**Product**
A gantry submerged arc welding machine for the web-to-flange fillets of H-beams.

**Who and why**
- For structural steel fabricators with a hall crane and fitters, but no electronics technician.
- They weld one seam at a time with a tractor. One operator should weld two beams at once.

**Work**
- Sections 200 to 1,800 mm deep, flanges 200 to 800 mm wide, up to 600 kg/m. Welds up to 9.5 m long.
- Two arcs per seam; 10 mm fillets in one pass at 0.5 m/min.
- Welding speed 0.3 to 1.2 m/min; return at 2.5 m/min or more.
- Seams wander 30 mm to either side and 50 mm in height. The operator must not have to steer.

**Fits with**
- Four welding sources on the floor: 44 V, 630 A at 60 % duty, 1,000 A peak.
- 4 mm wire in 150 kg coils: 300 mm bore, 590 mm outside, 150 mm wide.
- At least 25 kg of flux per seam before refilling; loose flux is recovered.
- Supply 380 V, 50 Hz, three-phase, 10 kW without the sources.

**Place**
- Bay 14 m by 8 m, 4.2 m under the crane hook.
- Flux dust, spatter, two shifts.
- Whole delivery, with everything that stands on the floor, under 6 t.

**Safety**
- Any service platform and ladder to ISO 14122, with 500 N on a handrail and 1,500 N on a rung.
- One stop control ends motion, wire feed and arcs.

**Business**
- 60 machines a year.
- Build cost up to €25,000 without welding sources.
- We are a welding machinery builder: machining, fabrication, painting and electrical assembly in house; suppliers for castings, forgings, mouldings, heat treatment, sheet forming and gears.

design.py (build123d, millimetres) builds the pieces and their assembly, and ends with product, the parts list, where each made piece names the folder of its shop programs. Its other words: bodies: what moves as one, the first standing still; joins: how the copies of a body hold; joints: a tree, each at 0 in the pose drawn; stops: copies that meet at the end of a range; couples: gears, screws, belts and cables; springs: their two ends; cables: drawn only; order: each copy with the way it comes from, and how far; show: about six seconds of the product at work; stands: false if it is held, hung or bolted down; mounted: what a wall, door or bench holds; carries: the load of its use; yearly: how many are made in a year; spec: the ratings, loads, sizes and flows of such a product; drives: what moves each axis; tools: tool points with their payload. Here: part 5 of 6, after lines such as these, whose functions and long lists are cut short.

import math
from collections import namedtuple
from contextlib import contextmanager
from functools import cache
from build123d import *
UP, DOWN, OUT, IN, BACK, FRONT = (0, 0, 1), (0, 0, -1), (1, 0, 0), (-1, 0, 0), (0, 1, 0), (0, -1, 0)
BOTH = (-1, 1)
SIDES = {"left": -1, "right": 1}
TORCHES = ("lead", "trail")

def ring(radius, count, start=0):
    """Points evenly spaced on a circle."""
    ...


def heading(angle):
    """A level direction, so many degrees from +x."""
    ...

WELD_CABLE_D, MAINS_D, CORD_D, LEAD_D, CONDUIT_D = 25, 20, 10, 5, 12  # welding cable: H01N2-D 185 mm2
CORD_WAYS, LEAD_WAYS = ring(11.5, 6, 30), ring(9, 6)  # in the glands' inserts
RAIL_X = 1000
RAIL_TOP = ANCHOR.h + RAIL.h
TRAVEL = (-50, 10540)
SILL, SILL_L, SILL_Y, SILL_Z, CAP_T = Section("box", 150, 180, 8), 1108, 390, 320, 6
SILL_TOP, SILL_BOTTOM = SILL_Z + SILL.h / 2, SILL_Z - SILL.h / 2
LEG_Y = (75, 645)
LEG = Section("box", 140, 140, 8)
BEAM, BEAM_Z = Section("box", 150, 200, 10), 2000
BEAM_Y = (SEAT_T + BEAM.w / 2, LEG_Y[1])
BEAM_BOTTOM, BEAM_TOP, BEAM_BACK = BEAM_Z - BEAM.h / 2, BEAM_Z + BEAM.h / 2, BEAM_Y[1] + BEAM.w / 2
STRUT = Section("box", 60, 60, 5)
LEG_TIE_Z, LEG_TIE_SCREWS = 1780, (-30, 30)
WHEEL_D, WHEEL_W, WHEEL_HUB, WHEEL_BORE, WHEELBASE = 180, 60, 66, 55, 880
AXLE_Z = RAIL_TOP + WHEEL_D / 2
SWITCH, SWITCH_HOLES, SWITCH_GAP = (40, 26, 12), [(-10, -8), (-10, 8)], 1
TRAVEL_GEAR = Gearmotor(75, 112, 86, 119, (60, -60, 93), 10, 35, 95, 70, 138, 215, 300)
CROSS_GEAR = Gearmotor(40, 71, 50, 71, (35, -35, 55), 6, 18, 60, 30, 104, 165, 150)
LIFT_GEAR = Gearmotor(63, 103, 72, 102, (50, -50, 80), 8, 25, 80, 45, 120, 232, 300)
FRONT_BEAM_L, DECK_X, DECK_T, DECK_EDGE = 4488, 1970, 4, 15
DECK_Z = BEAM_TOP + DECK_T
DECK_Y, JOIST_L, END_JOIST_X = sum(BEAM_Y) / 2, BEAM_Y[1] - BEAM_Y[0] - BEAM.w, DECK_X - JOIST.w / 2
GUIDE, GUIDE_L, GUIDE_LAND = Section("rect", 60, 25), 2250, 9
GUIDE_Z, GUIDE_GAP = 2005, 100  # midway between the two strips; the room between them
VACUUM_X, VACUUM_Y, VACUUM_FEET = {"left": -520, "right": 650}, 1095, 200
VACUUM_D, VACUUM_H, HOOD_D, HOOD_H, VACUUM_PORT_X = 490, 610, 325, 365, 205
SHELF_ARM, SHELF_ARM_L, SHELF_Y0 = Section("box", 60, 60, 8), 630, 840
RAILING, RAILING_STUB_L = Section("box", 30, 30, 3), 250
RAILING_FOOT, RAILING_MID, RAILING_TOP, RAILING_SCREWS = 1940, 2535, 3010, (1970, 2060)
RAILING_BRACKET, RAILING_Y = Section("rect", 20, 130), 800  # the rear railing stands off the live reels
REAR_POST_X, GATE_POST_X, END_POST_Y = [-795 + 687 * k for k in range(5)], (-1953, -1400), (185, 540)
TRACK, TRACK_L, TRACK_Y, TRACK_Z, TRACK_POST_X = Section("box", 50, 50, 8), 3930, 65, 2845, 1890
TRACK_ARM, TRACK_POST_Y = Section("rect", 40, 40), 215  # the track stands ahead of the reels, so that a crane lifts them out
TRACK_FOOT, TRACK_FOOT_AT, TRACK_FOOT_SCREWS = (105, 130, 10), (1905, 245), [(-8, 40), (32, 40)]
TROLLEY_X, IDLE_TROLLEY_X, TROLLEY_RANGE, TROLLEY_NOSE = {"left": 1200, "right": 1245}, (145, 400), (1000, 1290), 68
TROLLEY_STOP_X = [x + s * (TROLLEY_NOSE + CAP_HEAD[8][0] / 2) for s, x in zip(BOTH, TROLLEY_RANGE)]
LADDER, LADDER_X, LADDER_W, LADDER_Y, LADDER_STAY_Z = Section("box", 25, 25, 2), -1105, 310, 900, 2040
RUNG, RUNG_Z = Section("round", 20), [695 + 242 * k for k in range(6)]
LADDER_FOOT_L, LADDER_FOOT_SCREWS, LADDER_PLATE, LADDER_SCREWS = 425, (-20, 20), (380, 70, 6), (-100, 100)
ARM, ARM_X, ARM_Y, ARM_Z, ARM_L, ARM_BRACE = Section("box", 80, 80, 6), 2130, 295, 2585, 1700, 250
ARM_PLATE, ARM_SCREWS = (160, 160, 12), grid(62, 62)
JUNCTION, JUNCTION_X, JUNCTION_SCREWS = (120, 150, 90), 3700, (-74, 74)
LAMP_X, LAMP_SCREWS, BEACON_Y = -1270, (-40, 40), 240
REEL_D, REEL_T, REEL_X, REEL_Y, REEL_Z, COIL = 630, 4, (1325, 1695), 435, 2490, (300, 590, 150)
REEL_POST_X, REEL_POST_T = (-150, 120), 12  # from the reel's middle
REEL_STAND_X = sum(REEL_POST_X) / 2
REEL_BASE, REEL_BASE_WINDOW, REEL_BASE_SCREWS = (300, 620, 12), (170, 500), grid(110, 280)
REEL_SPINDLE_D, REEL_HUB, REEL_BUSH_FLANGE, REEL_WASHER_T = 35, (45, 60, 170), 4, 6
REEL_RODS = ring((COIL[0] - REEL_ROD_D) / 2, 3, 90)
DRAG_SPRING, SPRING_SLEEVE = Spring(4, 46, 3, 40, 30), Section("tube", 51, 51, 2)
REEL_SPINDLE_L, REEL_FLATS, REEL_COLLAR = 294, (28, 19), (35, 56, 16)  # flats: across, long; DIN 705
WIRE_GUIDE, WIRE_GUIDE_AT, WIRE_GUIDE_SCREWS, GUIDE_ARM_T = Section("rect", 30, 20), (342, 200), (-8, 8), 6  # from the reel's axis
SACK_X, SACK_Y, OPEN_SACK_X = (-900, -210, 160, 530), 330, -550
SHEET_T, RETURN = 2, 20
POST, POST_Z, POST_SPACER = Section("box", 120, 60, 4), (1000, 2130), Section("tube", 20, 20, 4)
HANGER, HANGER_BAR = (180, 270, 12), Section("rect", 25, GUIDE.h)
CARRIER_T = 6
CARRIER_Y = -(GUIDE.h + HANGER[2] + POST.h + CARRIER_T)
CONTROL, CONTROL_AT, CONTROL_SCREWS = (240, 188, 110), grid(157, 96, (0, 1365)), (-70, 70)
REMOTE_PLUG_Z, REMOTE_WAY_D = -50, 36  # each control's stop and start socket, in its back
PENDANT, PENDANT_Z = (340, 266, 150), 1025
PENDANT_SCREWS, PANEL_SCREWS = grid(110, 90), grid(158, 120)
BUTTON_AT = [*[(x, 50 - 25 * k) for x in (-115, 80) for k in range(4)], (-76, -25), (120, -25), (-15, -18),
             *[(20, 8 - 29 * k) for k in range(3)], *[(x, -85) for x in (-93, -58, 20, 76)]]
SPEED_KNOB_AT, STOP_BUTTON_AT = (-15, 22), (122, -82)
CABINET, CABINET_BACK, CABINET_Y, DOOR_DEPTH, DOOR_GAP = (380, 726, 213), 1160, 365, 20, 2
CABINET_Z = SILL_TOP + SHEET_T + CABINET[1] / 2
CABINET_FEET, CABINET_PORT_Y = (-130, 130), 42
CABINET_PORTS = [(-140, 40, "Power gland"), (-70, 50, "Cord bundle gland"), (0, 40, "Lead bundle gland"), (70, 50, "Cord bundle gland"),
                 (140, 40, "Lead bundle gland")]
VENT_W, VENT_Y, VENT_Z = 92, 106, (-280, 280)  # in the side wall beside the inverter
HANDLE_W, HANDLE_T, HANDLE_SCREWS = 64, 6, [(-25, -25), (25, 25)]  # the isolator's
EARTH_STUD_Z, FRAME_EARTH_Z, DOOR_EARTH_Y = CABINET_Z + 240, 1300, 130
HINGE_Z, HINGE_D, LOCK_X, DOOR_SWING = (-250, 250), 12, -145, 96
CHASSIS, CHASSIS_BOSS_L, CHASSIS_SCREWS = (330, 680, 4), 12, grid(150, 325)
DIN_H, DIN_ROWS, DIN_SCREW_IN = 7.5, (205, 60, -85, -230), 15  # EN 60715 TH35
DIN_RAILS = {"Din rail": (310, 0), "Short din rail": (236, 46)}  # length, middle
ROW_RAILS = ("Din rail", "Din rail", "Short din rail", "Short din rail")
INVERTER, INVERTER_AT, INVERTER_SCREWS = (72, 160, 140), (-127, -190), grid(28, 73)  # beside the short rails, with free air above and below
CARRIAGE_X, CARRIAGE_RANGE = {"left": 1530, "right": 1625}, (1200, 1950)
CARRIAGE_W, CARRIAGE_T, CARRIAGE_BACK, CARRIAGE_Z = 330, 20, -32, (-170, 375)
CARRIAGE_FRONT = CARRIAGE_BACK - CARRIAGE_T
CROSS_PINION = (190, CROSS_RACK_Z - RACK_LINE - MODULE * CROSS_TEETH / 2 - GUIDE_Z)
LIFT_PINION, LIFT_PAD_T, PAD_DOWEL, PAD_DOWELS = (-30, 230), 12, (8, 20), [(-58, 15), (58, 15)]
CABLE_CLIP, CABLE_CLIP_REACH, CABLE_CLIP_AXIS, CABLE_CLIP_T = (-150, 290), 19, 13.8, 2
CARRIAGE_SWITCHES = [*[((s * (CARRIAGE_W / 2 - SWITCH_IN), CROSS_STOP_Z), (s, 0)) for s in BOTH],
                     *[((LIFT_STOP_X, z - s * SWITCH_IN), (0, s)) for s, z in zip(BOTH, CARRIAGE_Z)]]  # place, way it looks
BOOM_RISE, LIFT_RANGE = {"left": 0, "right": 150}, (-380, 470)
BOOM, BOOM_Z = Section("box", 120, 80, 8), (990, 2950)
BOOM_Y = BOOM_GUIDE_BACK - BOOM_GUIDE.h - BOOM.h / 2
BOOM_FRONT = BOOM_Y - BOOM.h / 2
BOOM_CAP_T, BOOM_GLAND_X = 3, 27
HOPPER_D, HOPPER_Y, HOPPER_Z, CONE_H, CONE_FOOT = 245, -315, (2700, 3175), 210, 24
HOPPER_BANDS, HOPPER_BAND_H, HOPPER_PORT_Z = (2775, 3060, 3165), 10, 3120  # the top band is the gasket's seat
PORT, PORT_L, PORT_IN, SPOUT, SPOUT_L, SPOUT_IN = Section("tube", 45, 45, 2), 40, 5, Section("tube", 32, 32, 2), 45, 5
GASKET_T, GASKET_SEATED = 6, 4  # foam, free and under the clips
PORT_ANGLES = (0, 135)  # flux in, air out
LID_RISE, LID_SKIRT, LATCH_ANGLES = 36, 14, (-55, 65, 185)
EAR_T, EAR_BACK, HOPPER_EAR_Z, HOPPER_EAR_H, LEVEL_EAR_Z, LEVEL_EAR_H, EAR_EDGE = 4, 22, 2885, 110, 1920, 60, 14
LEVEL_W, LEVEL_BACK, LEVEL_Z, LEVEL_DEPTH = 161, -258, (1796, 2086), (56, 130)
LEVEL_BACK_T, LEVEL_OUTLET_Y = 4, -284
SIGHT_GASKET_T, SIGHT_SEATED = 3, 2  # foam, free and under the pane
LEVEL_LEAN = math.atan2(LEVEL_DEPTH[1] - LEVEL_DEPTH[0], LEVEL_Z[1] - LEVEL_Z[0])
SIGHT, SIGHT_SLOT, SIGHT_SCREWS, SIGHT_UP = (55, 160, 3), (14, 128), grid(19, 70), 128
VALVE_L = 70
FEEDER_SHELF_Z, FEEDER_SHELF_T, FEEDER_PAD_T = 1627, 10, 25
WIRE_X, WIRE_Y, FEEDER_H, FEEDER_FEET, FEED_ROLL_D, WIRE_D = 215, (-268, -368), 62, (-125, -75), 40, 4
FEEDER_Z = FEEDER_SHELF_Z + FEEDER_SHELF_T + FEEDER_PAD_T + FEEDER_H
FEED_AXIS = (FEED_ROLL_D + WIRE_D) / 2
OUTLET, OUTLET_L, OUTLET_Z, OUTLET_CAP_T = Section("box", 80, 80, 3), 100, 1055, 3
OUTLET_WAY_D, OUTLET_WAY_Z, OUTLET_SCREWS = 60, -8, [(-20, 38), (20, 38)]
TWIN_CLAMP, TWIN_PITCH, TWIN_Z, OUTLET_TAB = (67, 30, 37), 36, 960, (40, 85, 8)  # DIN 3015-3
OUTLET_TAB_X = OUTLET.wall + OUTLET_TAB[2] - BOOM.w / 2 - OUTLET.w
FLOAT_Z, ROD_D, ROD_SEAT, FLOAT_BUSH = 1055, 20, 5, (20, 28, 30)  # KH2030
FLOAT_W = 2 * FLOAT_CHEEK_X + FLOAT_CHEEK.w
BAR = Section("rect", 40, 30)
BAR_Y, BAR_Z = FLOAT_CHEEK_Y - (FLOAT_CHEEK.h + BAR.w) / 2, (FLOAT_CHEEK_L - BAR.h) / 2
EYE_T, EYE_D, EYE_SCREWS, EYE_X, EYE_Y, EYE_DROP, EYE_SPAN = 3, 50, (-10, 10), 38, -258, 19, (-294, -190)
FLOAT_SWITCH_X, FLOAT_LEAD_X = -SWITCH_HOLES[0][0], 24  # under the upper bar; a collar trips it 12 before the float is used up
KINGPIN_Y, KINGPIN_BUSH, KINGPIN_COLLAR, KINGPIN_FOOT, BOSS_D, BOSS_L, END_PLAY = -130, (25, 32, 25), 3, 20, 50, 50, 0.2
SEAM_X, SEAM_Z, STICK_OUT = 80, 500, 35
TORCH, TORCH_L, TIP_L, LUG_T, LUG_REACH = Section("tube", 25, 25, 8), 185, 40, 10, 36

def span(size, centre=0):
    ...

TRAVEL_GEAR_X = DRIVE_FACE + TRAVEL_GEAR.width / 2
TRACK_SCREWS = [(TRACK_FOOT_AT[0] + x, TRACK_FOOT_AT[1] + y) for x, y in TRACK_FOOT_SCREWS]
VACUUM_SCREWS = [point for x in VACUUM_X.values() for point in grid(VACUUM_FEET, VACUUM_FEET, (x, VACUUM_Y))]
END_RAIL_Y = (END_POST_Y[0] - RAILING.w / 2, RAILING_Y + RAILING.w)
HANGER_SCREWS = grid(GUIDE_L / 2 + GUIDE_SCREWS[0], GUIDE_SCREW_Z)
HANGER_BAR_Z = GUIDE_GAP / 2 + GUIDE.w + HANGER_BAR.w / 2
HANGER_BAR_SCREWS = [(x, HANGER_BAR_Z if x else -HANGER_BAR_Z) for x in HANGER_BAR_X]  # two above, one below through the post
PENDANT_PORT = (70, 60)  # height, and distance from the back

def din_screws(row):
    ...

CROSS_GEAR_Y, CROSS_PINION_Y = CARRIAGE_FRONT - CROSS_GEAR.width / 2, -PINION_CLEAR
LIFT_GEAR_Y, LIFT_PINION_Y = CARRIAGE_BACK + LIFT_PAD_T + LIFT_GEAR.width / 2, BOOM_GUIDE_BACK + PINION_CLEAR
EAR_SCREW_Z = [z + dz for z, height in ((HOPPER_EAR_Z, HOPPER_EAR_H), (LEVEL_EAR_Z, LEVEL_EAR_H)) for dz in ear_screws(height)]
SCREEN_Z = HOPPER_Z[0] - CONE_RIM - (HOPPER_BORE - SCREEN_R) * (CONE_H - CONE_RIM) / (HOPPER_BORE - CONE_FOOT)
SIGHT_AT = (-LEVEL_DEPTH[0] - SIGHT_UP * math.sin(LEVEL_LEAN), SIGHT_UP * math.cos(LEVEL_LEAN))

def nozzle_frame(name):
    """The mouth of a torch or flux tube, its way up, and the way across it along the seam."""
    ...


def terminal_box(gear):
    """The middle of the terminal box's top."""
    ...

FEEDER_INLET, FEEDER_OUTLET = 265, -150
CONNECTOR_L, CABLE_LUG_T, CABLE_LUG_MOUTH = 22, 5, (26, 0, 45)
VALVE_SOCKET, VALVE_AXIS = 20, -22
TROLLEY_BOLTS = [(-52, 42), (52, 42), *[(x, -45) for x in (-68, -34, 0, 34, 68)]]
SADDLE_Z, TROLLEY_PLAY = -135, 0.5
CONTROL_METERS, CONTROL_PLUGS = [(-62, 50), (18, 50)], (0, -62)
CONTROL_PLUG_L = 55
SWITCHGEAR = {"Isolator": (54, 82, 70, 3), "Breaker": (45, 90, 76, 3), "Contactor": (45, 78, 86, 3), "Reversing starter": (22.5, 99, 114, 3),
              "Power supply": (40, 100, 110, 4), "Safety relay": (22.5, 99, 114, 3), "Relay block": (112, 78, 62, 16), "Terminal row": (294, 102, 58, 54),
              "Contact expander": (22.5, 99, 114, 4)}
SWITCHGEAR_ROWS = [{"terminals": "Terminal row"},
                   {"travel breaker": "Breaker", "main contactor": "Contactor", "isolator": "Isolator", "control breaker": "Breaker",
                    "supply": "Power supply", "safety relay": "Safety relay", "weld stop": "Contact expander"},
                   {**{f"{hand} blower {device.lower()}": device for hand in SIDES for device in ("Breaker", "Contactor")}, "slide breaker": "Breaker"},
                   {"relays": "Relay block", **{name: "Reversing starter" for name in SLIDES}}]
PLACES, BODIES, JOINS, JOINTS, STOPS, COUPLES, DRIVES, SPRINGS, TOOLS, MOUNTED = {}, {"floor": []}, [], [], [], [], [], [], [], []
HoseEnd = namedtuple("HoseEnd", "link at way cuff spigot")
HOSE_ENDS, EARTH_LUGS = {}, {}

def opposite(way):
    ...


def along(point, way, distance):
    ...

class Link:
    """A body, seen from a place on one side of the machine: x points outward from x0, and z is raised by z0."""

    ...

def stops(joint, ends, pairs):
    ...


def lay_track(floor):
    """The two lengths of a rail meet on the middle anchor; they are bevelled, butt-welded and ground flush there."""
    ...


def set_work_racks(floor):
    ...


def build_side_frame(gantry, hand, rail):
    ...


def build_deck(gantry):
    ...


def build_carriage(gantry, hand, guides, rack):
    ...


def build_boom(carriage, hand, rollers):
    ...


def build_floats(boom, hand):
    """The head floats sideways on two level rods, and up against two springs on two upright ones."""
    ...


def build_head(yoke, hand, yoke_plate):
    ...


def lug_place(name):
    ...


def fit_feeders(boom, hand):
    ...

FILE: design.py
def fit_flux_system(boom, hand):
    ear_x, rim, cone_z = (BOOM.w + EAR_T) / 2, (0, HOPPER_Y, HOPPER_Z[1]), HOPPER_Z[0] - CONE_H
    port_to_port = heading(sum(PORT_ANGLES) / 2 + 90)
    look = (0, -math.cos(LEVEL_LEAN), -math.sin(LEVEL_LEAN))
    window = Plane((0, LEVEL_BACK + SIGHT_AT[0], LEVEL_Z[0] + SIGHT_AT[1]), OUT, look).offset(SHEET_T / 2)
    with boom.aside(f"{hand} level box", FRONT, 300):
        wrap = boom.put("Level box front", (0, LEVEL_BACK, LEVEL_Z[0]), OUT)
        boom.put("Clinch nut", [window.from_local_coords((*at, -SHEET_T)) for at in SIGHT_SCREWS], opposite(look), travel=20, press=wrap)
        inlet = (0, HOPPER_Y, LEVEL_Z[1] - SPOUT_IN)
        HOSE_ENDS[hand, "level box"] = HoseEnd(boom, along(inlet, UP, SPOUT_L), UP, "Spout cuff", boom.put("Flux spout", inlet, weld=wrap))
        spout = boom.put("Flux spout", (0, LEVEL_OUTLET_Y, LEVEL_Z[0] + SPOUT_IN), DOWN, weld=wrap)
        sides = [boom.put("Level box side", (s * (LEVEL_W + SHEET_T) / 2, LEVEL_BACK, LEVEL_Z[0]), OUT, comes=(s, 0, 0), weld=wrap) for s in BOTH]
        back = boom.put("Level box back", (0, LEVEL_BACK + LEVEL_BACK_T / 2, sum(LEVEL_Z) / 2), BACK, weld=[wrap, *sides])
        boom.put("Level box ear", [(s * ear_x, BOOM_Y, LEVEL_EAR_Z) for s in BOTH], OUT, comes=BACK, weld=back)
        boom.put("Trickle valve", along(inlet, UP, SPOUT_L), travel=100, press=HOSE_ENDS[hand, "level box"].spigot)
        boom.put("Sight gasket", window.from_local_coords((0, 0, SIGHT_SEATED / 2)), look)
        for k, piece in enumerate(("Sight pane", "Sight frame")):
            boom.put(piece, window.from_local_coords((0, 0, SIGHT_SEATED + (k + 0.5) * SIGHT[2])), look)
        boom.screws(4, 12, [window.from_local_coords((*at, SIGHT_SEATED + 2 * SIGHT[2])) for at in SIGHT_SCREWS], look)
        plug = boom.moves(f"{hand} flux valve", "hinge", along(VALVE_AT, UP, VALVE_AXIS), (0, boom.side, 0), range=[0, 90])
        with boom.unit(DOWN, 50):  # the slit and screw of its clamp socket aren't drawn
            valve = [boom.put("Flux valve", VALVE_AT, clamp=spout), plug.put("Flux valve plug", VALVE_AT)]
        JOINTS[-1]["holds_by"] = valve
        stops(plug.body, (0, 90), [valve] * 2)
        HOSE_ENDS[hand, "valve"] = HoseEnd(boom, along(VALVE_AT, DOWN, VALVE_L), DOWN, "Flux cuff", valve[0])
    with boom.aside(f"{hand} hopper", FRONT, 300):
        shell = boom.put("Hopper shell", (0, HOPPER_Y, HOPPER_Z[0]), UP, port_to_port)
        for z in HOPPER_BANDS:
            boom.put("Hopper band", (0, HOPPER_Y, z), travel=400, weld=shell)
        cone = boom.put("Hopper cone", (0, HOPPER_Y, cone_z), comes=DOWN, weld=shell)
        spout = boom.put("Flux spout", (0, HOPPER_Y, cone_z), DOWN, weld=cone)
        HOSE_ENDS[hand, "cone"] = HoseEnd(boom, (0, HOPPER_Y, cone_z - SPOUT_L), DOWN, "Spout cuff", spout)
        TOOLS.append({"on": cone, "at": boom.point((0, HOPPER_Y, HOPPER_Z[0])), "payload_kg": 30})  # 20 litres of fused flux, with hose and level box
        for name, way in zip(("flux in", "air out"), map(heading, PORT_ANGLES)):
            root = along((0, HOPPER_Y, HOPPER_PORT_Z), way, HOPPER_D / 2 - PORT_IN)
            HOSE_ENDS[hand, name] = HoseEnd(boom, along(root, way, PORT_L), way, "Suction cuff", boom.put("Hopper port", root, way, UP, weld=shell))
        boom.put("Hopper ear", [(s * ear_x, BOOM_Y, HOPPER_EAR_Z) for s in BOTH], OUT, comes=BACK, weld=shell)
        clips = [heading(angle) for angle in LATCH_ANGLES]
        for way in clips:
            boom.put("Lid clip base", rim, UP, way, way, 50, weld=shell)
        with boom.aside(f"{hand} screen", UP, 550):
            screen = boom.put("Slag screen", (0, HOPPER_Y, SCREEN_Z + SHEET_T / 2), rests=cone)
            boom.put("Hopper baffle", (0, HOPPER_Y, SCREEN_Z + SHEET_T), port_to_port, heading(sum(PORT_ANGLES) / 2 + 180), UP, weld=screen)
        with boom.aside(f"{hand} lid", UP, 100):
            crown = along(rim, UP, GASKET_SEATED + LID_RISE)
            lid = boom.put("Hopper lid", crown, DOWN)
            boom.put("Lid gasket", along(rim, UP, GASKET_SEATED - GASKET_T / 2), comes=DOWN, glue=lid)
            boom.put("Lid knob", along(crown, UP, SHEET_T))
            boom.screws(8, 16, crown, DOWN)
        for way in clips:  # toggles, drawn shut and without their hinges
            boom.put("Lid clip", rim, UP, way, way, 50)
    for s in BOTH:
        boom.screws(8, 12, [(s * (BOOM.w / 2 + EAR_T), BOOM_Y, z) for z in EAR_SCREW_Z], (s, 0, 0))


VALVE_AT = (0, LEVEL_OUTLET_Y, LEVEL_Z[0] + SPOUT_IN - SPOUT_L)


def build_reel_stand(stand, name):
    """Gives its two posts."""
    arm_x, y, z = REEL_POST_X[1] + REEL_POST_T / 2, REEL_Y + WIRE_GUIDE_AT[0], REEL_Z + WIRE_GUIDE_AT[1]
    with stand.aside(f"{name} stand", UP, 20, (0, 800, 0)):
        base = stand.put("Reel base", (REEL_STAND_X, DECK_Y, DECK_Z + REEL_BASE[2] / 2))
        posts = stand.put("Reel post", [(x, REEL_Y, REEL_Z) for x in REEL_POST_X], OUT, comes=UP, weld=base)
        stand.put("Guide arm", (arm_x + GUIDE_ARM_T / 2, REEL_Y, REEL_Z), OUT, weld=posts[1])
        stand.put("Wire guide", (arm_x, y, z), IN, travel=30)
        stand.screws(6, 25, [(arm_x + GUIDE_ARM_T, y + dy, z) for dy in WIRE_GUIDE_SCREWS], OUT)
        stand.put("Conduit connector", (0, y, z + WIRE_GUIDE.h / 2), travel=30)
    stand.screws(10, 30, [(REEL_STAND_X + x, DECK_Y + dy, DECK_Z + REEL_BASE[2]) for x, dy in REEL_BASE_SCREWS], UP, "Hex bolt")
    return posts


def hang_reel(stand, name, posts):
    """For a new coil the stand stays bolted down: a sling through the flanges lifts the reel straight out of its forks.

    On the floor, the outer collar and the loose flange come off. The inner collar sets the drag.
    """

    def on_axis(x):
        return x, REEL_Y, REEL_Z

    washer_face = REEL_HUB[2] / 2 + REEL_BUSH_FLANGE + REEL_WASHER_T
    reel = stand.moves(name, "hinge", on_axis(0), OUT)
    with stand.aside(name, UP, 1000):
        hub = reel.put("Reel hub", on_axis(-REEL_HUB[2] / 2), OUT)
        reel.put("Reel flange", on_axis(-(COIL[2] + REEL_T) / 2), OUT, comes=IN, weld=hub)
        reel.put("Reel rod", [(-COIL[2] / 2, REEL_Y + y, REEL_Z + z) for y, z in REEL_RODS], OUT)
        reel.put("Wire coil", on_axis(-COIL[2] / 2), OUT)
        reel.put("Reel flange", on_axis((COIL[2] + REEL_T) / 2), OUT)
        for s in BOTH:
            reel.screws(8, 20, [(s * (COIL[2] / 2 + REEL_T), REEL_Y + y, REEL_Z + z) for y, z in REEL_RODS], (s, 0, 0), "Hex bolt")
            reel.put("Reel bush", on_axis(s * REEL_HUB[2] / 2), (-s, 0, 0), comes=(s, 0, 0), press=hub)
        stand.put("Reel spindle", on_axis(REEL_STAND_X), OUT, rests=posts)
        for s in BOTH:
            stand.put("Drag washer", on_axis(s * (washer_face - REEL_WASHER_T / 2)), (s, 0, 0))
        stand.put("Drag spring", on_axis(-washer_face), IN)
        stand.put("Spring sleeve", on_axis(-washer_face - END_PLAY), IN)
        for s, face in zip(BOTH, (washer_face + DRAG_SPRING.fitted, washer_face)):
            middle = on_axis(s * (face + REEL_COLLAR[2] / 2))
            stand.put("Spindle collar", middle, (s, 0, 0), UP)
            stand.screws(8, 12, along(middle, UP, REEL_SPINDLE_D / 2 + 12), UP, "Set screw")


def railing_posts(link, places, outward):
    stubs = link.put("Railing stub", [(*at, RAILING_FOOT) for at in places], across=outward)
    return [link.put("Railing post", (*at, RAILING_FOOT + RAILING_STUB_L), across=outward, weld=stub) for at, stub in zip(places, stubs)]


def build_railing(gantry):
    y, edge = RAILING_Y + RAILING.w / 2, RAILING.w / 2
    for side in BOTH:
        half = gantry.seen(side, DECK_X + edge)
        with half.aside(f"end railing {side}", OUT, 100):
            posts = railing_posts(half, [(0, at) for at in END_POST_Y], OUT)
            half.put("End knee rail", (0, END_POST_Y[0] + edge, RAILING_MID), BACK, UP, OUT, weld=posts)
            rail = half.put("End handrail", (0, END_RAIL_Y[0], RAILING_TOP), BACK, comes=UP, weld=posts)
            for at, way in zip(END_RAIL_Y, (FRONT, BACK)):
                half.put("Handrail plug", (0, at, RAILING_TOP), way, travel=30, press=rail)
        half.screws(8, 40, [(edge, at, z) for at in END_POST_Y for z in RAILING_SCREWS], OUT)
    for stem, xs, side in (("Rear", REAR_POST_X, 1), ("Gate", GATE_POST_X, -1)):
        with gantry.aside(f"{stem.lower()} railing", UP, 300):
            posts = railing_posts(gantry, [(x, y) for x in xs], BACK)
            for k, x in enumerate(xs[:-1]):
                gantry.put(f"{stem} knee rail", (x + edge, y, RAILING_MID), OUT, UP, BACK, weld=posts[k:k + 2])
            rail = gantry.put(f"{stem} handrail", (side * DECK_X, y, RAILING_TOP), (-side, 0, 0), comes=UP, weld=posts)
            gantry.put("Handrail plug", (xs[::side][0] - side * edge, y, RAILING_TOP), (-side, 0, 0), travel=30, press=rail)
        gantry.screws(8, 45, [(x, y + edge, z) for x in xs for z in RAILING_SCREWS], BACK)
    gantry.put("Beacon", (DECK_X + edge, BEACON_Y, RAILING_TOP + edge))
    gantry.put("Nut m8", (DECK_X + edge, BEACON_Y, RAILING_TOP - edge), DOWN, travel=30)


def hang_trolley(link, x, **joins):
    with link.unit(OUT, TRACK_L / 2 - x + 150):
        cheeks = link.put("Trolley", (x, TRACK_Y, TRACK_Z))
        link.put("Trolley keeper", (x, TRACK_Y, TRACK_Z))
        link.put("Trolley wheel", [(x + dx, TRACK_Y, TRACK_Z + dz) for dx, dz in TROLLEY_BOLTS[:2]], BACK, **joins)
    return cheeks


def build_trolley_track(gantry):
    for side in BOTH:
        half = gantry.seen(side)
        with half.aside(f"track post {side}", UP, 300):
            foot = half.put("Track foot", (*TRACK_FOOT_AT, DECK_Z + TRACK_FOOT[2] / 2))
            post = half.put("Track post", (TRACK_POST_X, TRACK_POST_Y, DECK_Z + TRACK_FOOT[2]), weld=foot)
            half.put("Track arm", (TRACK_POST_X, TRACK_Y + TRACK.w / 2, TRACK_Z), BACK, comes=FRONT, weld=post)
        half.screws(8, 25, [(*at, DECK_Z + TRACK_FOOT[2]) for at in TRACK_SCREWS], UP)
    with gantry.aside("trolley track", UP, 300):
        track = gantry.put("Trolley track", (0, TRACK_Y, TRACK_Z), OUT)
        for x in IDLE_TROLLEY_X:
            hang_trolley(gantry, x, rests=track)
        for hand, side in SIDES.items():
            half, x = gantry.seen(side), TROLLEY_X[hand]
            reach = [end - x for end in TROLLEY_RANGE]
            trolley = half.moves(f"{hand} trolley", "slide", (x, TRACK_Y, TRACK_Z), OUT, range=reach, holds_by="load")  # its cables tow it
            cheeks = hang_trolley(trolley, x)
            heads = half.screws(8, 12, [(at, TRACK_Y + TRACK.w / 2, TRACK_Z) for at in TROLLEY_STOP_X], BACK)
            stops(trolley.body, reach, [(cheeks, head) for head in heads])
    gantry.screws(8, 25, [(s * TRACK_POST_X, TRACK_Y + TRACK.w / 2 - TRACK.wall, TRACK_Z) for s in BOTH], FRONT, deep=TRACK.w)


def build_ladder(gantry):
    stile_x, plate_y = [LADDER_X + s * LADDER_W / 2 for s in BOTH], BEAM_BACK + LADDER_PLATE[2]
    with gantry.aside("ladder", BACK, 600):
        foot = gantry.put("Ladder foot", (LEG.w / 2 - RAIL_X, LADDER_Y, SILL_TOP + STRUT.h / 2), IN)
        stiles = gantry.put("Ladder stile", [(x, LADDER_Y, SILL_TOP + STRUT.h) for x in stile_x], weld=foot)
        gantry.put("Ladder rung", [(LADDER_X, LADDER_Y, z) for z in RUNG_Z], OUT, comes=BACK, weld=stiles)
        stays = [gantry.put("Ladder stay", (x, plate_y, LADDER_STAY_Z), BACK, UP, FRONT, weld=stile) for x, stile in zip(stile_x, stiles)]
        gantry.put("Ladder plate", (LADDER_X, plate_y - LADDER_PLATE[2] / 2, LADDER_STAY_Z), FRONT, weld=stays)
        for x, stile in zip(stile_x, stiles):
            gantry.put("Stile plug", (x, LADDER_Y, BEAM_TOP), travel=30, press=stile)
    gantry.screws(8, 16, [(x - RAIL_X, LADDER_Y, SILL_TOP + STRUT.wall) for x in LADDER_FOOT_SCREWS], UP, deep=STRUT.h)
    gantry.screws(8, 20, [(LADDER_X + x, plate_y, LADDER_STAY_Z) for x in LADDER_SCREWS], BACK, "Hex bolt")


def build_cable_arm(gantry):
    root, flank, under, slant = DECK_X + ARM_PLATE[2], ARM_X + ARM.w / 2, ARM_Z - ARM.h / 2, math.sqrt(0.5)
    with gantry.aside("cable arm", OUT, 300):
        foot = gantry.put("Arm plate", (root - ARM_PLATE[2] / 2, ARM_Y, BEAM_Z), OUT)
        stub = gantry.put("Arm stub", (root, ARM_Y, BEAM_Z), OUT, weld=foot)
        post = gantry.put("Arm post", (ARM_X, ARM_Y, RAILING_FOOT), comes=OUT, weld=stub)
        arm = gantry.put("Cable arm", (ARM_X - ARM.w / 2, ARM_Y, ARM_Z), OUT, comes=UP, weld=post)
        gantry.put("Arm brace", (flank, ARM_Y, under - ARM_BRACE), (slant, 0, slant), (-slant, 0, slant), FRONT, weld=[post, arm])
    gantry.screws(10, 25, [(root, ARM_Y + y, BEAM_Z + z) for y, z in ARM_SCREWS], OUT, "Hex bolt")
    gantry.put("Junction box", (JUNCTION_X, ARM_Y, under + ARM.h))
    gantry.screws(6, 12, [(JUNCTION_X + x, ARM_Y, under + ARM.h + 4) for x in JUNCTION_SCREWS], UP)


def build_controls(gantry):
    hanger_front = -GUIDE.h - HANGER[2]
    with gantry.aside("control post", FRONT, 300):
        hanger = gantry.put("Post hanger", (0, hanger_front + HANGER[2] / 2, GUIDE_Z), FRONT)
        post = gantry.put("Control post", (0, hanger_front - POST.h / 2, POST_Z[0]), comes=FRONT, weld=hanger)
        gantry.put("Control carrier", (0, CARRIER_Y + CARRIER_T / 2, PENDANT_Z), FRONT, weld=post)
    gantry.screws(10, 55, [(x, hanger_front, GUIDE_Z + z) for x, z in HANGER_SCREWS], FRONT)
    gantry.put("Hanger bar", [(0, -HANGER_BAR.h / 2, GUIDE_Z + s * HANGER_BAR_Z) for s in BOTH], OUT, UP)
    gantry.put("Post spacer", (0, hanger_front - POST.wall, GUIDE_Z - HANGER_BAR_Z), FRONT, travel=80)
    for x, z in HANGER_BAR_SCREWS:
        through = 0 if x else POST.h
        gantry.screws(10, 30 + through, (x, hanger_front - through, GUIDE_Z + z), FRONT)
    for x, z in CONTROL_AT:
        outward = (math.copysign(1, x), 0, 0)
        with gantry.unit(FRONT, 200):
            for piece in ("Welder control", "Welder control board"):
                gantry.put(piece, (x, CARRIER_Y, z), FRONT)
            gantry.put("Meter glass", [(x + dx, CARRIER_Y - CONTROL[2], z + dz) for dx, dz in CONTROL_METERS], FRONT)
            gantry.put("Control plug", [along((x, CARRIER_Y - CONTROL[2] / 2, z + dz), outward, CONTROL[0] / 2) for dz in CONTROL_PLUGS], outward)
            gantry.put("Control plug", (x, CARRIER_Y, z + REMOTE_PLUG_Z), BACK)
        gantry.screws(6, 16, [(x + dx, CARRIER_Y + CARRIER_T, z) for dx in CONTROL_SCREWS], BACK)
    w, h, depth = PENDANT
    with gantry.aside("operating box", FRONT, 300):
        box = gantry.put("Operating box", (0, CARRIER_Y, PENDANT_Z))
        gantry.put("Clinch nut", [(x, CARRIER_Y - depth + SHEET_T, PENDANT_Z + z) for x, z in PANEL_SCREWS], BACK, travel=20, press=box)
        for s in BOTH:
            gantry.put("Operating box end", (0, CARRIER_Y - depth / 2, PENDANT_Z + s * (h + SHEET_T) / 2), (0, 0, s), weld=box)
        for s in BOTH:
            gantry.gland("Cord gland", 20, (s * w / 2, CARRIER_Y - PENDANT_PORT[1], PENDANT_Z + PENDANT_PORT[0]), (s, 0, 0))
    gantry.screws(6, 8, [(x, CARRIER_Y - SHEET_T, PENDANT_Z + z) for x, z in PENDANT_SCREWS], FRONT)
    face = CARRIER_Y - depth - SHEET_T
    with gantry.aside("operating panel", FRONT, 100):
        gantry.put("Operating panel", (0, face + SHEET_T / 2, PENDANT_Z), FRONT)
        for piece, fixing, places in (("Push button", "Button nut", BUTTON_AT), ("Speed dial", "Button nut", [SPEED_KNOB_AT]), ("Emergency stop", "Panel nut", [STOP_BUTTON_AT])):
            gantry.put(piece, [(x, face, PENDANT_Z + z) for x, z in places], FRONT, travel=60)
            gantry.put(fixing, [(x, face + SHEET_T, PENDANT_Z + z) for x, z in places], BACK, travel=60)
    gantry.screws(4, 8, [(x, face, PENDANT_Z + z) for x, z in PANEL_SCREWS], FRONT)


CHASSIS_X = CABINET_BACK - SHEET_T - CHASSIS_BOSS_L - CHASSIS[2]
DOOR_X = CABINET_BACK - CABINET[2] - DOOR_GAP - DOOR_DEPTH
CABINET_TOP = CABINET_Z + CABINET[1] / 2 + SHEET_T


def on_chassis(at, out=0):
    return CHASSIS_X - out, CABINET_Y - at[0], CABINET_Z + at[1]


def switchgear_places(row):
    """Each device of a row with its piece and its middle, 2 apart."""
    widths = [SWITCHGEAR[piece][0] + 2 for piece in SWITCHGEAR_ROWS[row].values()]
    middles = [(DIN_RAILS[ROW_RAILS[row]][1] + sum(widths[:k]) + width / 2 - sum(widths) / 2, DIN_ROWS[row]) for k, width in enumerate(widths)]
    return {device: (piece, at) for (device, piece), at in zip(SWITCHGEAR_ROWS[row].items(), middles)}


def isolator_place():
    return switchgear_places(1)["isolator"][1]

def build_cabinet(gantry):
    w, h, depth = CABINET
    back = (CABINET_BACK, CABINET_Y, CABINET_Z)
    pivot, latch_at = (CABINET_BACK - depth - DOOR_GAP / 2, CABINET_Y - (w + HINGE_D) / 2, CABINET_Z), (DOOR_X, CABINET_Y - LOCK_X, CABINET_Z)
    with gantry.aside("cabinet", IN, 400):
        body = gantry.put("Cabinet body", back, UP, FRONT)
        gantry.put("Chassis boss", [on_chassis(at, -CHASSIS[2] - CHASSIS_BOSS_L) for at in CHASSIS_SCREWS], IN, weld=body)
        gantry.put("Cabinet floor", along(back, DOWN, (h + SHEET_T) / 2), UP, FRONT, DOWN, weld=body)
        gantry.put("Cabinet roof", along(back, UP, (h + SHEET_T) / 2), UP, FRONT, weld=body)
        for x, size, piece in CABINET_PORTS:
            gantry.gland(piece, size, (CABINET_BACK - CABINET_PORT_Y, CABINET_Y - x, CABINET_TOP), UP)
        gantry.put("Cabinet vent", [(CABINET_BACK - VENT_Y, CABINET_Y + w / 2, CABINET_Z + z) for z in VENT_Z], BACK, travel=30, snap=body)
        gantry.earth("cabinet", body, (CABINET_BACK - 140, CABINET_Y - w / 2 + SHEET_T, EARTH_STUD_Z), BACK, UP)
    gantry.screws(8, 16, [(RAIL_X, CABINET_Y + y, SILL_TOP + SHEET_T) for y in CABINET_FEET], UP)
    with gantry.aside("chassis", IN, 400):
        gantry.put("Chassis plate", on_chassis((0, 0), -CHASSIS[2] / 2), IN, FRONT)
        for row, (name, z) in enumerate(zip(ROW_RAILS, DIN_ROWS)):
            length, middle = DIN_RAILS[name]
            rail = gantry.put(name, on_chassis((middle, z)), IN, FRONT)
            gantry.screws(4, 6, [on_chassis(at, 1) for at in din_screws(row)], IN)
            for piece, at in switchgear_places(row).values():
                gantry.put(piece, on_chassis(at, DIN_H), IN, FRONT, FRONT, length + 20, clamp=rail)
        gantry.put("Inverter", on_chassis(INVERTER_AT), IN, FRONT)
        gantry.screws(4, 8, [on_chassis((INVERTER_AT[0] + x, INVERTER_AT[1] + z), 4) for x, z in INVERTER_SCREWS], IN)
    gantry.screws(6, 12, [on_chassis(at) for at in CHASSIS_SCREWS], IN)
    door = gantry.moves("cabinet door", "hinge", pivot, UP, range=[0, DOOR_SWING], after={"cabinet latch": 90})
    latch = door.moves("cabinet latch", "hinge", latch_at, IN)  # a stop inside the barrel ends it at a quarter turn
    handle = (DOOR_X, *on_chassis(isolator_place())[1:])
    handle_screws = [(DOOR_X, handle[1] - u, handle[2] + v) for u, v in HANDLE_SCREWS]
    with gantry.aside("door", FRONT, 12, (-100, 0, 0)):
        leaf = door.put("Cabinet door", (DOOR_X, CABINET_Y, CABINET_Z), UP, FRONT)
        door.put("Clinch nut", [along(at, OUT, SHEET_T) for at in handle_screws], OUT, travel=20, press=leaf)
        door.earth("door", leaf, (DOOR_X + SHEET_T, CABINET_Y - DOOR_EARTH_Y, EARTH_STUD_Z), OUT, DOWN)
        with gantry.unit(IN, 50):
            JOINTS[-1]["holds_by"] = [door.put("Latch barrel", latch_at, IN, FRONT), latch.put("Latch knob", latch_at, IN, FRONT)]
        door.put("Panel nut", along(latch_at, OUT, SHEET_T), OUT)
        latch.put("Latch cam", latch_at, IN, FRONT, OUT)
    for z in HINGE_Z:
        with gantry.unit(IN, 60):
            gantry.put("Hinge pin half", along(pivot, UP, z), UP, FRONT, weld=body)
            door.put("Hinge door half", along(pivot, UP, z), UP, FRONT, weld=leaf)
    door.put("Isolator handle", handle, IN, FRONT, travel=40)
    door.screws(4, 12, [along(at, IN, HANDLE_T) for at in handle_screws], IN)


def load_deck(gantry):
    for hand, x in VACUUM_X.items():
        with gantry.unit(UP, 1000):
            drum = gantry.put("Recovery drum", (x, VACUUM_Y, DECK_Z))
            HOSE_ENDS[hand, "intake"] = HoseEnd(gantry, (x + VACUUM_PORT_X, VACUUM_Y, DECK_Z + VACUUM_H + 50), UP, "Suction cuff", drum)
            gantry.put("Recovery relief", (x, VACUUM_Y + VACUUM_PORT_X, DECK_Z + VACUUM_H))
            gantry.put("Recovery filter", (x, VACUUM_Y, DECK_Z + VACUUM_H - 16))
            for piece in ("Recovery hood", "Recovery blower"):
                gantry.put(piece, (x, VACUUM_Y, DECK_Z + VACUUM_H))
    gantry.screws(8, 20, [(*at, DECK_Z + 6) for at in VACUUM_SCREWS], UP, "Hex bolt")
    with gantry.unit(FRONT, 150):
        for piece in ("Floodlight", "Floodlight glass"):
            gantry.put(piece, (LAMP_X, BEAM_Y[1], BEAM_BOTTOM))
    gantry.screws(6, 12, [(LAMP_X, BEAM_Y[1] + y, BEAM_BOTTOM - 4) for y in LAMP_SCREWS], DOWN)
    for piece, x in [*[("Flux sack", x) for x in SACK_X], ("Opened flux sack", OPEN_SACK_X)]:
        gantry.put(piece, (x, SACK_Y, DECK_Z), travel=250, rests=f"Deck plate-{1 + (x > 0)}")


def lay_out():
    floor = Link("floor")
    rails = lay_track(floor)
    set_work_racks(floor)
    gantry = floor.moves("travel", "slide", (0, SILL_Y, RAIL_TOP), BACK, range=list(TRAVEL), lifts_off=True)
    for hand, side in SIDES.items():
        build_side_frame(gantry, hand, rails[side])
    guides, racks = build_deck(gantry)
    for hand, side in SIDES.items():
        carriage, rollers = build_carriage(gantry, hand, guides[side], racks[side])
        boom = build_boom(carriage, hand, rollers)
        yoke, yoke_plate = build_floats(boom, hand)
        build_head(yoke, hand, yoke_plate)
        fit_feeders(boom, hand)
        fit_flux_system(boom, hand)
    stands = {f"{hand} {torch} reel": gantry.seen(side, x) for hand, side in SIDES.items() for torch, x in zip(TORCHES, REEL_X)}
    posts = {name: build_reel_stand(stand, name) for name, stand in stands.items()}
    for build in (build_railing, build_trolley_track, build_ladder, build_cable_arm, build_controls, build_cabinet, load_deck):
        build(gantry)
    for name, stand in stands.items():
        hang_reel(stand, name, posts[name])
    for link, at, way, cuff, spigot in HOSE_ENDS.values():
        link.put(cuff, at, way, OUT if way[2] else UP, travel=30, clamp=spigot)


# ================================================================ cables and hoses
CABLES = []
RUBBER, PALE_HOSE, EARTH_GREEN = "black rubber", "#d5dad6 plastic", "#7fae2a plastic"
SUCTION_HOSE_D, AIR_HOSE_D, FLUX_HOSE_D = 50, 42, 30
GANTRY = Link("travel")
ARM_TOP, DECK_LANE_Y, DECK_LANE_X, DECK_LANE_Z = ARM_Z + ARM.h / 2, 665, 1110, DECK_Z + 15
BEHIND_BEAM, SADDLE_TOP, SADDLE_END = BEAM_BACK + 18, TRACK_Z + SADDLE_Z, 50
LOOP_X, LOOP_Z = 385, 1105
SAG_Z = 2360  # the bottom of a boom's cable loop as the left boom stands; all its slack hangs in this one bight
SAG_R, SAG_BACK = 110, 35  # its bends, and its set-back from the carriage's cables
CONDUIT_BOWS = {"lead": ((240, -95, 1190), (-0.3, 0.4, -0.87)), "trail": ((238, -230, 1220), (-0.22, 0.08, -0.97))}  # place, way
THROUGH_EYE = ((FLOAT_W / 2 + EYE_X + 8, EYE_Y, FLOAT_Z - EYE_DROP), (-0.58, -0.07, -0.81))
DOOR_BIGHT = (DOOR_X + 55, CABINET_Y - DOOR_EARTH_Y, EARTH_STUD_Z - 125)
TERMINAL_TOP = CABINET_Z + DIN_ROWS[0] + SWITCHGEAR["Terminal row"][1] / 2
TIE_Y, TIE_TOP = LEG_Y[1] - (LEG.h + STRUT.w) / 2, LEG_TIE_Z + STRUT.h / 2


def cable(d, *stretches, finish=RUBBER):
    CABLES.append({"d": d, "finish": finish, "through": [point for stretch in stretches for point in stretch]})


def held(link, at, way):
    """A place where the cable's direction is given: a gland, a hole, a saddle."""
    return [[link.body, [round(v, 1) for v in link.point(at)], [round(v, 3) for v in link.way(way)]]]


def hanging(link, *points):
    return [[link.body, link.point(at)] for at in points]


def laid(link, corners, slot=(0, 0), radius=110):
    """Straight runs with round bends; slot is the cable's place in the bundle, to the left and upward."""
    points, across = [], Vector(OUT)
    corners = [Vector(corner) for corner in corners]
    for k, (start, end) in enumerate(zip(corners, corners[1:])):
        way, cut = (end - start).normalized(), min(radius, (end - start).length / 2)
        across = Vector(UP).cross(way).normalized() if abs(way.Z) < 0.999 else across
        shift = across * slot[0] + way.cross(across) * slot[1]
        ends = [start + way * (cut if k else 0), end - way * (cut if k < len(corners) - 2 else 0)]
        for at in ends[:1 if (ends[1] - ends[0]).length < 10 else 2]:
            points += held(link, at + shift, way)
    return points


def backward(stretch):
    return [[body, at, *[list(opposite(way)) for way in ways]] for body, at, *ways in stretch[::-1]]


def from_cabinet(port, way=(0, 0)):
    """Up from the terminals through one way of a gland."""
    x, y = CABINET_BACK - CABINET_PORT_Y + way[0], CABINET_Y - CABINET_PORTS[port][0] + way[1]
    return held(GANTRY, (x, y, TERMINAL_TOP), UP) + held(GANTRY, (x, y, CABINET_TOP + 45), UP)


def hose(d, hand, start, end, *between, finish=PALE_HOSE):
    first, last = (held(*HOSE_ENDS[hand, name][:3]) for name in (start, end))
    cable(d, first, *between, backward(last), finish=finish)


def from_junction_box(slot, *onward):
    """Along the cable arm, over the knee rail and down to the deck."""
    z = ARM_TOP + WELD_CABLE_D / 2 + 10
    return laid(GANTRY, [(JUNCTION_X - JUNCTION[0] / 2, ARM_Y, z), (1915, ARM_Y, z), (1915, ARM_Y + 90, DECK_LANE_Z + 30), *onward], slot, 130)


def to_control_box(side, plug, slot):
    """Forward under the deck, down behind the control post, and in a loop to a plug."""
    _, y, z = plug
    link = GANTRY.seen(side)
    turn = LOOP_Z if z > LOOP_Z else z + 240
    under = laid(link, [(45, 400, BEAM_BOTTOM - 35), (45, -5, BEAM_BOTTOM - 35), (45, -5, turn), (230, -5, turn)], slot, 60)
    loop = (LOOP_X, y + 45 + slot[0], z + math.copysign(55, turn - z))
    return under + held(link, loop, UP if z > turn else DOWN) + held(link, plug, IN)


def control_plug(torch, socket):
    x, z = CONTROL_AT[-1 - torch]
    return x + CONTROL[0] / 2 + CONTROL_PLUG_L, CARRIER_Y - CONTROL[2] / 2, z + CONTROL_PLUGS[socket]


def wire_side(hand, side):
    half = GANTRY.seen(side)
    carriage = Link(f"{hand} carriage", side, CARRIAGE_X[hand], GUIDE_Z)
    boom, cross, head, torches = (Link(f"{hand} {body}", side, CARRIAGE_X[hand], BOOM_RISE[hand]) for body in ("boom", "side float", "swivel", "height trim"))
    trolley, saddle = TROLLEY_X[hand], Link(f"{hand} trolley", side, TROLLEY_X[hand])

    def over_trolley(slot, start):
        """Along the deck, up in front of the reels and over the trolley's saddle."""
        lane = [(start, DECK_LANE_Y, DECK_LANE_Z), (DECK_LANE_X, DECK_LANE_Y, DECK_LANE_Z)] if start is not None else [(DECK_LANE_X, 540, DECK_LANE_Z)]
        z = SADDLE_TOP + WELD_CABLE_D / 2 + 1
        rise = laid(half, [*lane, (DECK_LANE_X, 130, DECK_LANE_Z), (DECK_LANE_X - 10, 130, DECK_LANE_Z + 220)], slot, 90)
        return rise + laid(saddle, [(-155, TRACK_Y, z - 200), (-130, TRACK_Y, z), (SADDLE_END, TRACK_Y, z)], slot, 90)

    def sag(y, x_up, top=-40):
        """The loop from the trolley to the top of the boom hangs free, and gives carriage and boom their full strokes together."""
        x, lane, z = trolley + SADDLE_END + 2 * SAG_R - carriage.x0, y + SAG_BACK, SAG_Z + BOOM_RISE[hand] / 2 - carriage.z0
        fall = held(saddle, (SADDLE_END + SAG_R, lane, SADDLE_TOP + WELD_CABLE_D / 2 - SAG_R), DOWN)
        bend = [(x + dx, lane, z + SAG_R + dz) for dx, dz in ring(SAG_R, 8, 180)[:5]]
        ahead = (x_up, y - 26)  # it rises in front of the track
        return fall + hanging(carriage, *bend, (*ahead, TRACK_Z - TRACK.h - carriage.z0)) + held(boom, (*ahead, BOOM_Z[1] + top), UP)

    for k, name in enumerate(TORCHES):
        mouth, up, _ = nozzle_frame(name)
        s, top = BOTH[k], mouth + up * (TIP_L + TORCH_L)
        beside, way_z, lane = s * (WELD_CABLE_D + 1) / 2, OUTLET_Z + OUTLET_WAY_Z, (1915, DECK_LANE_Y + 35, DECK_LANE_Z + 22)
        y, gripped = BOOM_Y - beside, [(OUTLET_TAB_X + TWIN_CLAMP[2] / 2, BOOM_Y - s * TWIN_PITCH / 2, z) for z in span(-TWIN_CLAMP[1], TWIN_Z)]
        # Welding cable: over the trolley, down inside the boom, through its bush and clamp, and in a loop over the head to its torch.
        cable(WELD_CABLE_D, from_junction_box(((WELD_CABLE_D + 1) * k, (WELD_CABLE_D + 1) * (side > 0)), lane, (1260, *lane[1:])),
              over_trolley((beside, 0), None if side > 0 else -900),
              sag(35 + beside, 40 + 14 * s, 40), held(boom, (20 + 20 * s, -66 + beside / 2, BOOM_Z[1] + 122 + beside / 2), (-0.2, -0.98, 0)),
              laid(boom, [(s * BOOM_GLAND_X, BOOM_Y, BOOM_Z[1] + z) for z in (45, -30)]), held(boom, (s * BOOM_GLAND_X, y, way_z + 400), DOWN),
              held(boom, (20, y, way_z + 110), DOWN), held(boom, (3 - BOOM.w / 2, y, way_z), (-0.9, 0, -0.43)), laid(boom, gripped),
              held(boom, (-105 - beside, -30, 800 - beside), BACK), held(head, (-85, 70 + beside, 895), (0.35, 0.1, 0.93)),
              held(head, (40, 85 + beside, 970 + 10 * s), OUT), held(torches, (175 + beside, -10 - 95 * k, 920 + beside), (-0.2 * k, -0.95, 0.2 * k - 0.3)),
              held(torches, lug_place(name) + Vector(OUT) * CABLE_LUG_MOUTH[0] + up * CABLE_LUG_MOUTH[2], -up))

        # The wire: up the back of its coil into the stand's insulated guide, by a conduit to the feeder, by a second one to the torch.
        guide, inlet = (REEL_X[k], REEL_Y + WIRE_GUIDE_AT[0], REEL_Z + WIRE_GUIDE_AT[1]), (WIRE_X, WIRE_Y[k], FEEDER_Z + FEEDER_INLET)
        guided = laid(half, [along(guide, UP, z) for z in (-WIRE_GUIDE.h / 2, WIRE_GUIDE.h / 2 + CONNECTOR_L)])
        outlet, connector = held(boom, (WIRE_X, WIRE_Y[k], FEEDER_Z + FEEDER_OUTLET), DOWN), held(torches, top + up * CONNECTOR_L, -up)
        leaves = along((REEL_X[k], REEL_Y, REEL_Z), (0, 0.98, -0.2), (COIL[1] + WIRE_D) / 2 + 1)
        cable(WIRE_D, held(half, leaves, (0, 0.2, 0.98)), guided, finish="copper")
        cable(CONDUIT_D, guided[1:], hanging(half, (trolley + 300 * k, 640, 3180 + 60 * k), (trolley + 30 + 130 * k, 230, 3270 + 70 * k)),
              hanging(boom, (90 + 15 * k, -110, 3110), (135 + 15 * k, -185, 2790), (185 + 5 * k, WIRE_Y[k] + 30, 2350)), held(boom, inlet, DOWN))
        cable(WIRE_D, held(boom, inlet, DOWN), outlet, finish="copper")
        # A free outward bow leaves the conduit long enough with floats, swivel and both trims at their furthest ends.
        eye = held(cross, *THROUGH_EYE) if name == "trail" else []
        cable(CONDUIT_D, outlet, held(boom, *CONDUIT_BOWS[name]), eye, connector)
        cable(WIRE_D, connector, held(torches, mouth - up * STICK_OUT, -up), finish="copper")

        # Feeder cable, from its welder control.
        slot, feeder = (10.5 * (k - 2), 17), (WIRE_X - 125, WIRE_Y[k] + side * FEED_AXIS, FEEDER_Z + 35)
        rise = [(200, 620, BEAM_BOTTOM - 35), (200, BEHIND_BEAM, BEAM_BOTTOM - 35), (200, BEHIND_BEAM, BEAM_TOP)]
        cable(CORD_D, backward(to_control_box(side, control_plug(k, 0), (10.5 * (k - 2), 0))), laid(half, rise, (5.5 * s, 0), 50), over_trolley(slot, 400),
              sag(5 - 11 * k, 85 + 12 * k), held(boom, (85 + 12 * k, BOOM_Y, BOOM_Z[1] - 40), DOWN), held(boom, (150, -170 - 12 * k, 2450), DOWN),
              held(boom, (115, feeder[1], LEVEL_Z[1]), DOWN), held(boom, feeder, DOWN))

    def motor_gland(gear, place, y):
        x, z = terminal_box(gear)
        return place[0] + x, y, place[1] + z

    # Cross motor, lift motor with its brake, and the limit switches.
    splice = (-79, CARRIAGE_FRONT - SWITCH[2] / 2, 320)
    cross_gland, lift_gland = motor_gland(CROSS_GEAR, CROSS_PINION, CROSS_GEAR_Y), motor_gland(LIFT_GEAR, LIFT_PINION, LIFT_GEAR_Y)
    ends = [held(carriage, (80, -18, 425), OUT) + held(carriage, along(cross_gland, UP, 150), DOWN) + held(carriage, cross_gland, DOWN),
            held(carriage, (20, 5, 435), OUT) + held(carriage, lift_gland, DOWN),
            held(carriage, along(splice, UP, 75), DOWN) + held(carriage, splice, DOWN)]
    rise = [(1000, 440, 1450), (905, 470, 1700), (905, BEHIND_BEAM + 12, 1700), (905, BEHIND_BEAM + 12, BEAM_TOP - 20)]
    for k, (end, (dx, dy)) in enumerate(zip(ends, ring(0.58 * CORD_D, 3))):
        x, y, z = CABLE_CLIP[0] + dx, CARRIAGE_BACK + CABLE_CLIP_AXIS + dy, CABLE_CLIP[1]
        loop = hanging(saddle, (105 - dx, TRACK_Y - 55 + dy, SADDLE_TOP - 35)) + held(carriage, (-310 - dx, y + 25, z), DOWN) + held(carriage, (-235, y, 180 - dx), OUT)
        cable(CORD_D, from_cabinet(1, CORD_WAYS[k + 3 * (side > 0)]), laid(GANTRY, rise, (10.5 * (k - 1), 5.5 * side), 70),
              over_trolley((10.5 * k, 17), None if side > 0 else -700), loop, laid(carriage, [(x, y, z - 12), (x, y, z + 85)]), end)
    for (x, z), (dx, dz) in CARRIAGE_SWITCHES:
        x, z = x - 14 * dx, z - dz * SWITCH[0] / 2 + abs(dx) * SWITCH[1] / 2
        turn = z - 50 if dz > 0 else z + 50
        way = [(splice[0], splice[2]), (splice[0], turn), (x, turn), (x, z)]
        cable(LEAD_D, laid(carriage, [(u, CARRIAGE_FRONT - LEAD_D / 2 - 0.2, v) for u, v in way], radius=18))

    # The float switch: with the feeder cables to the boom, down its flank, and in a bight through the upper bar.
    under_bar, flank = FLOAT_Z + BAR_Z - BAR.h / 2, [(BOOM.w / 2 + 8, BOOM_FRONT + 13, z) for z in (2600, 1570)]
    cable(LEAD_D, from_cabinet(4 if side > 0 else 2, LEAD_WAYS[5]), laid(GANTRY, rise, (3 * side, -14), 70),
          over_trolley((16, 26), None if side > 0 else -700), sag(-15, 107), held(boom, (107, BOOM_Y, BOOM_Z[1] - 40), DOWN), laid(boom, flank),
          hanging(boom, (45, BOOM_FRONT - 20, 1420)), laid(cross, [(-FLOAT_LEAD_X, BAR_Y, under_bar + z) for z in (45, 9)]),
          held(cross, (FLOAT_SWITCH_X - SWITCH[0] / 2, BAR_Y, under_bar - SWITCH[2] / 2), OUT))

    # Flux: sucked from the head to the hopper, whose air goes on to the recovery unit; down through level box and valve.
    bow = [(-45, -390, 1120), (125, -400, 1280), (340, -400, 1425), (545, -380, 1660), (655, -350, 2030), (580, -320, 2740), (415, -315, 3015)]
    hose(SUCTION_HOSE_D, hand, "elbow", "flux in", hanging(boom, *bow), finish=RUBBER)
    # The air hose slides over the trolley's saddle, and takes its slack from the bight beyond it.
    bight = {"left": [(1040, 10, 2720), (860, -220, 2620), (630, -140, 2710), (670, 360, 2850), (535, 750, 2945), (370, 960, 2940)],
             "right": [(1060, 0, 2765), (880, -120, 2705), (740, 10, 2700), (805, 450, 2795), (875, 900, 2920)]}
    hose(AIR_HOSE_D, hand, "air out", "intake", hanging(half, (trolley + 165, TRACK_Y - 110, SADDLE_TOP + 160)),
         laid(saddle, [(x, TRACK_Y, SADDLE_TOP + 58) for x in (SADDLE_END, -40)]), hanging(half, *bight[hand]))
    hose(FLUX_HOSE_D + 6, hand, "cone", "level box")
    hose(FLUX_HOSE_D, hand, "valve", "flux tube", held(boom, (0, LEVEL_OUTLET_Y, FEEDER_SHELF_Z - 20), DOWN),
         hanging(boom, (45, -310, 1400), (105, -75, 1130)))

    # Travel motor.
    ahead, above = terminal_box(TRAVEL_GEAR)
    gland = (RAIL_X + TRAVEL_GEAR_X, SILL_Y + WHEELBASE / 2 - ahead, AXLE_Z + above)
    crossing = laid(GANTRY, [(1100, 380, 1500), (1100, 380, TIE_TOP + 8), (800, TIE_Y + 20, TIE_TOP + 8), (-1110, TIE_Y + 20, TIE_TOP + 8), (-1082, TIE_Y + 20, 470)], radius=45)
    down = held(GANTRY, (CABINET_BACK + 55, CABINET_Y - 60, CABINET_TOP + 20), DOWN) if side > 0 else crossing
    cable(CORD_D, from_cabinet(3, CORD_WAYS[5 if side > 0 else 2]), down, held(half, along(gland, OUT, 20), DOWN))

    # Blower.
    hood = along((VACUUM_X[hand], VACUUM_Y, DECK_Z + VACUUM_H + 110), heading(50), HOOD_D / 2)
    rear = BEAM_BACK + SHELF_ARM_L + 40
    way = [(1010, 400, 1450), (905, 440, 1660), (905, 800, 1660), (905, 800, 2010), (905, rear, 2010), (hood[0] + 60, rear, 2010), (hood[0] + 60, rear, hood[2] - 90)]
    cable(CORD_D, from_cabinet(3, CORD_WAYS[side > 0]), laid(GANTRY, way, (5.5 * side, 0), 50), held(GANTRY, hood, opposite(heading(50))))

    # Operating box: buttons from the left, emergency stop from the right.
    port = (PENDANT[0] / 2 + 30, CARRIER_Y - PENDANT_PORT[1], PENDANT_Z + PENDANT_PORT[0])
    (x, z), length = (STOP_BUTTON_AT, 47) if side > 0 else (SPEED_KNOB_AT, 30)
    way = [(1090, 310, 1500), (1090, 310, TIE_TOP + 25), (800, 480, TIE_TOP + 25), (side * 45 + 120, 480, TIE_TOP + 25)]
    cable(CORD_D, from_cabinet(3, CORD_WAYS[3 + (side > 0)]), laid(GANTRY, way, (5.5 * side, 0), 60), to_control_box(side, port, (21, 0)),
          held(half, along(port, IN, 42), IN), held(GANTRY, (x, CARRIER_Y - PENDANT[2] - SHEET_T + length, PENDANT_Z + z), FRONT))
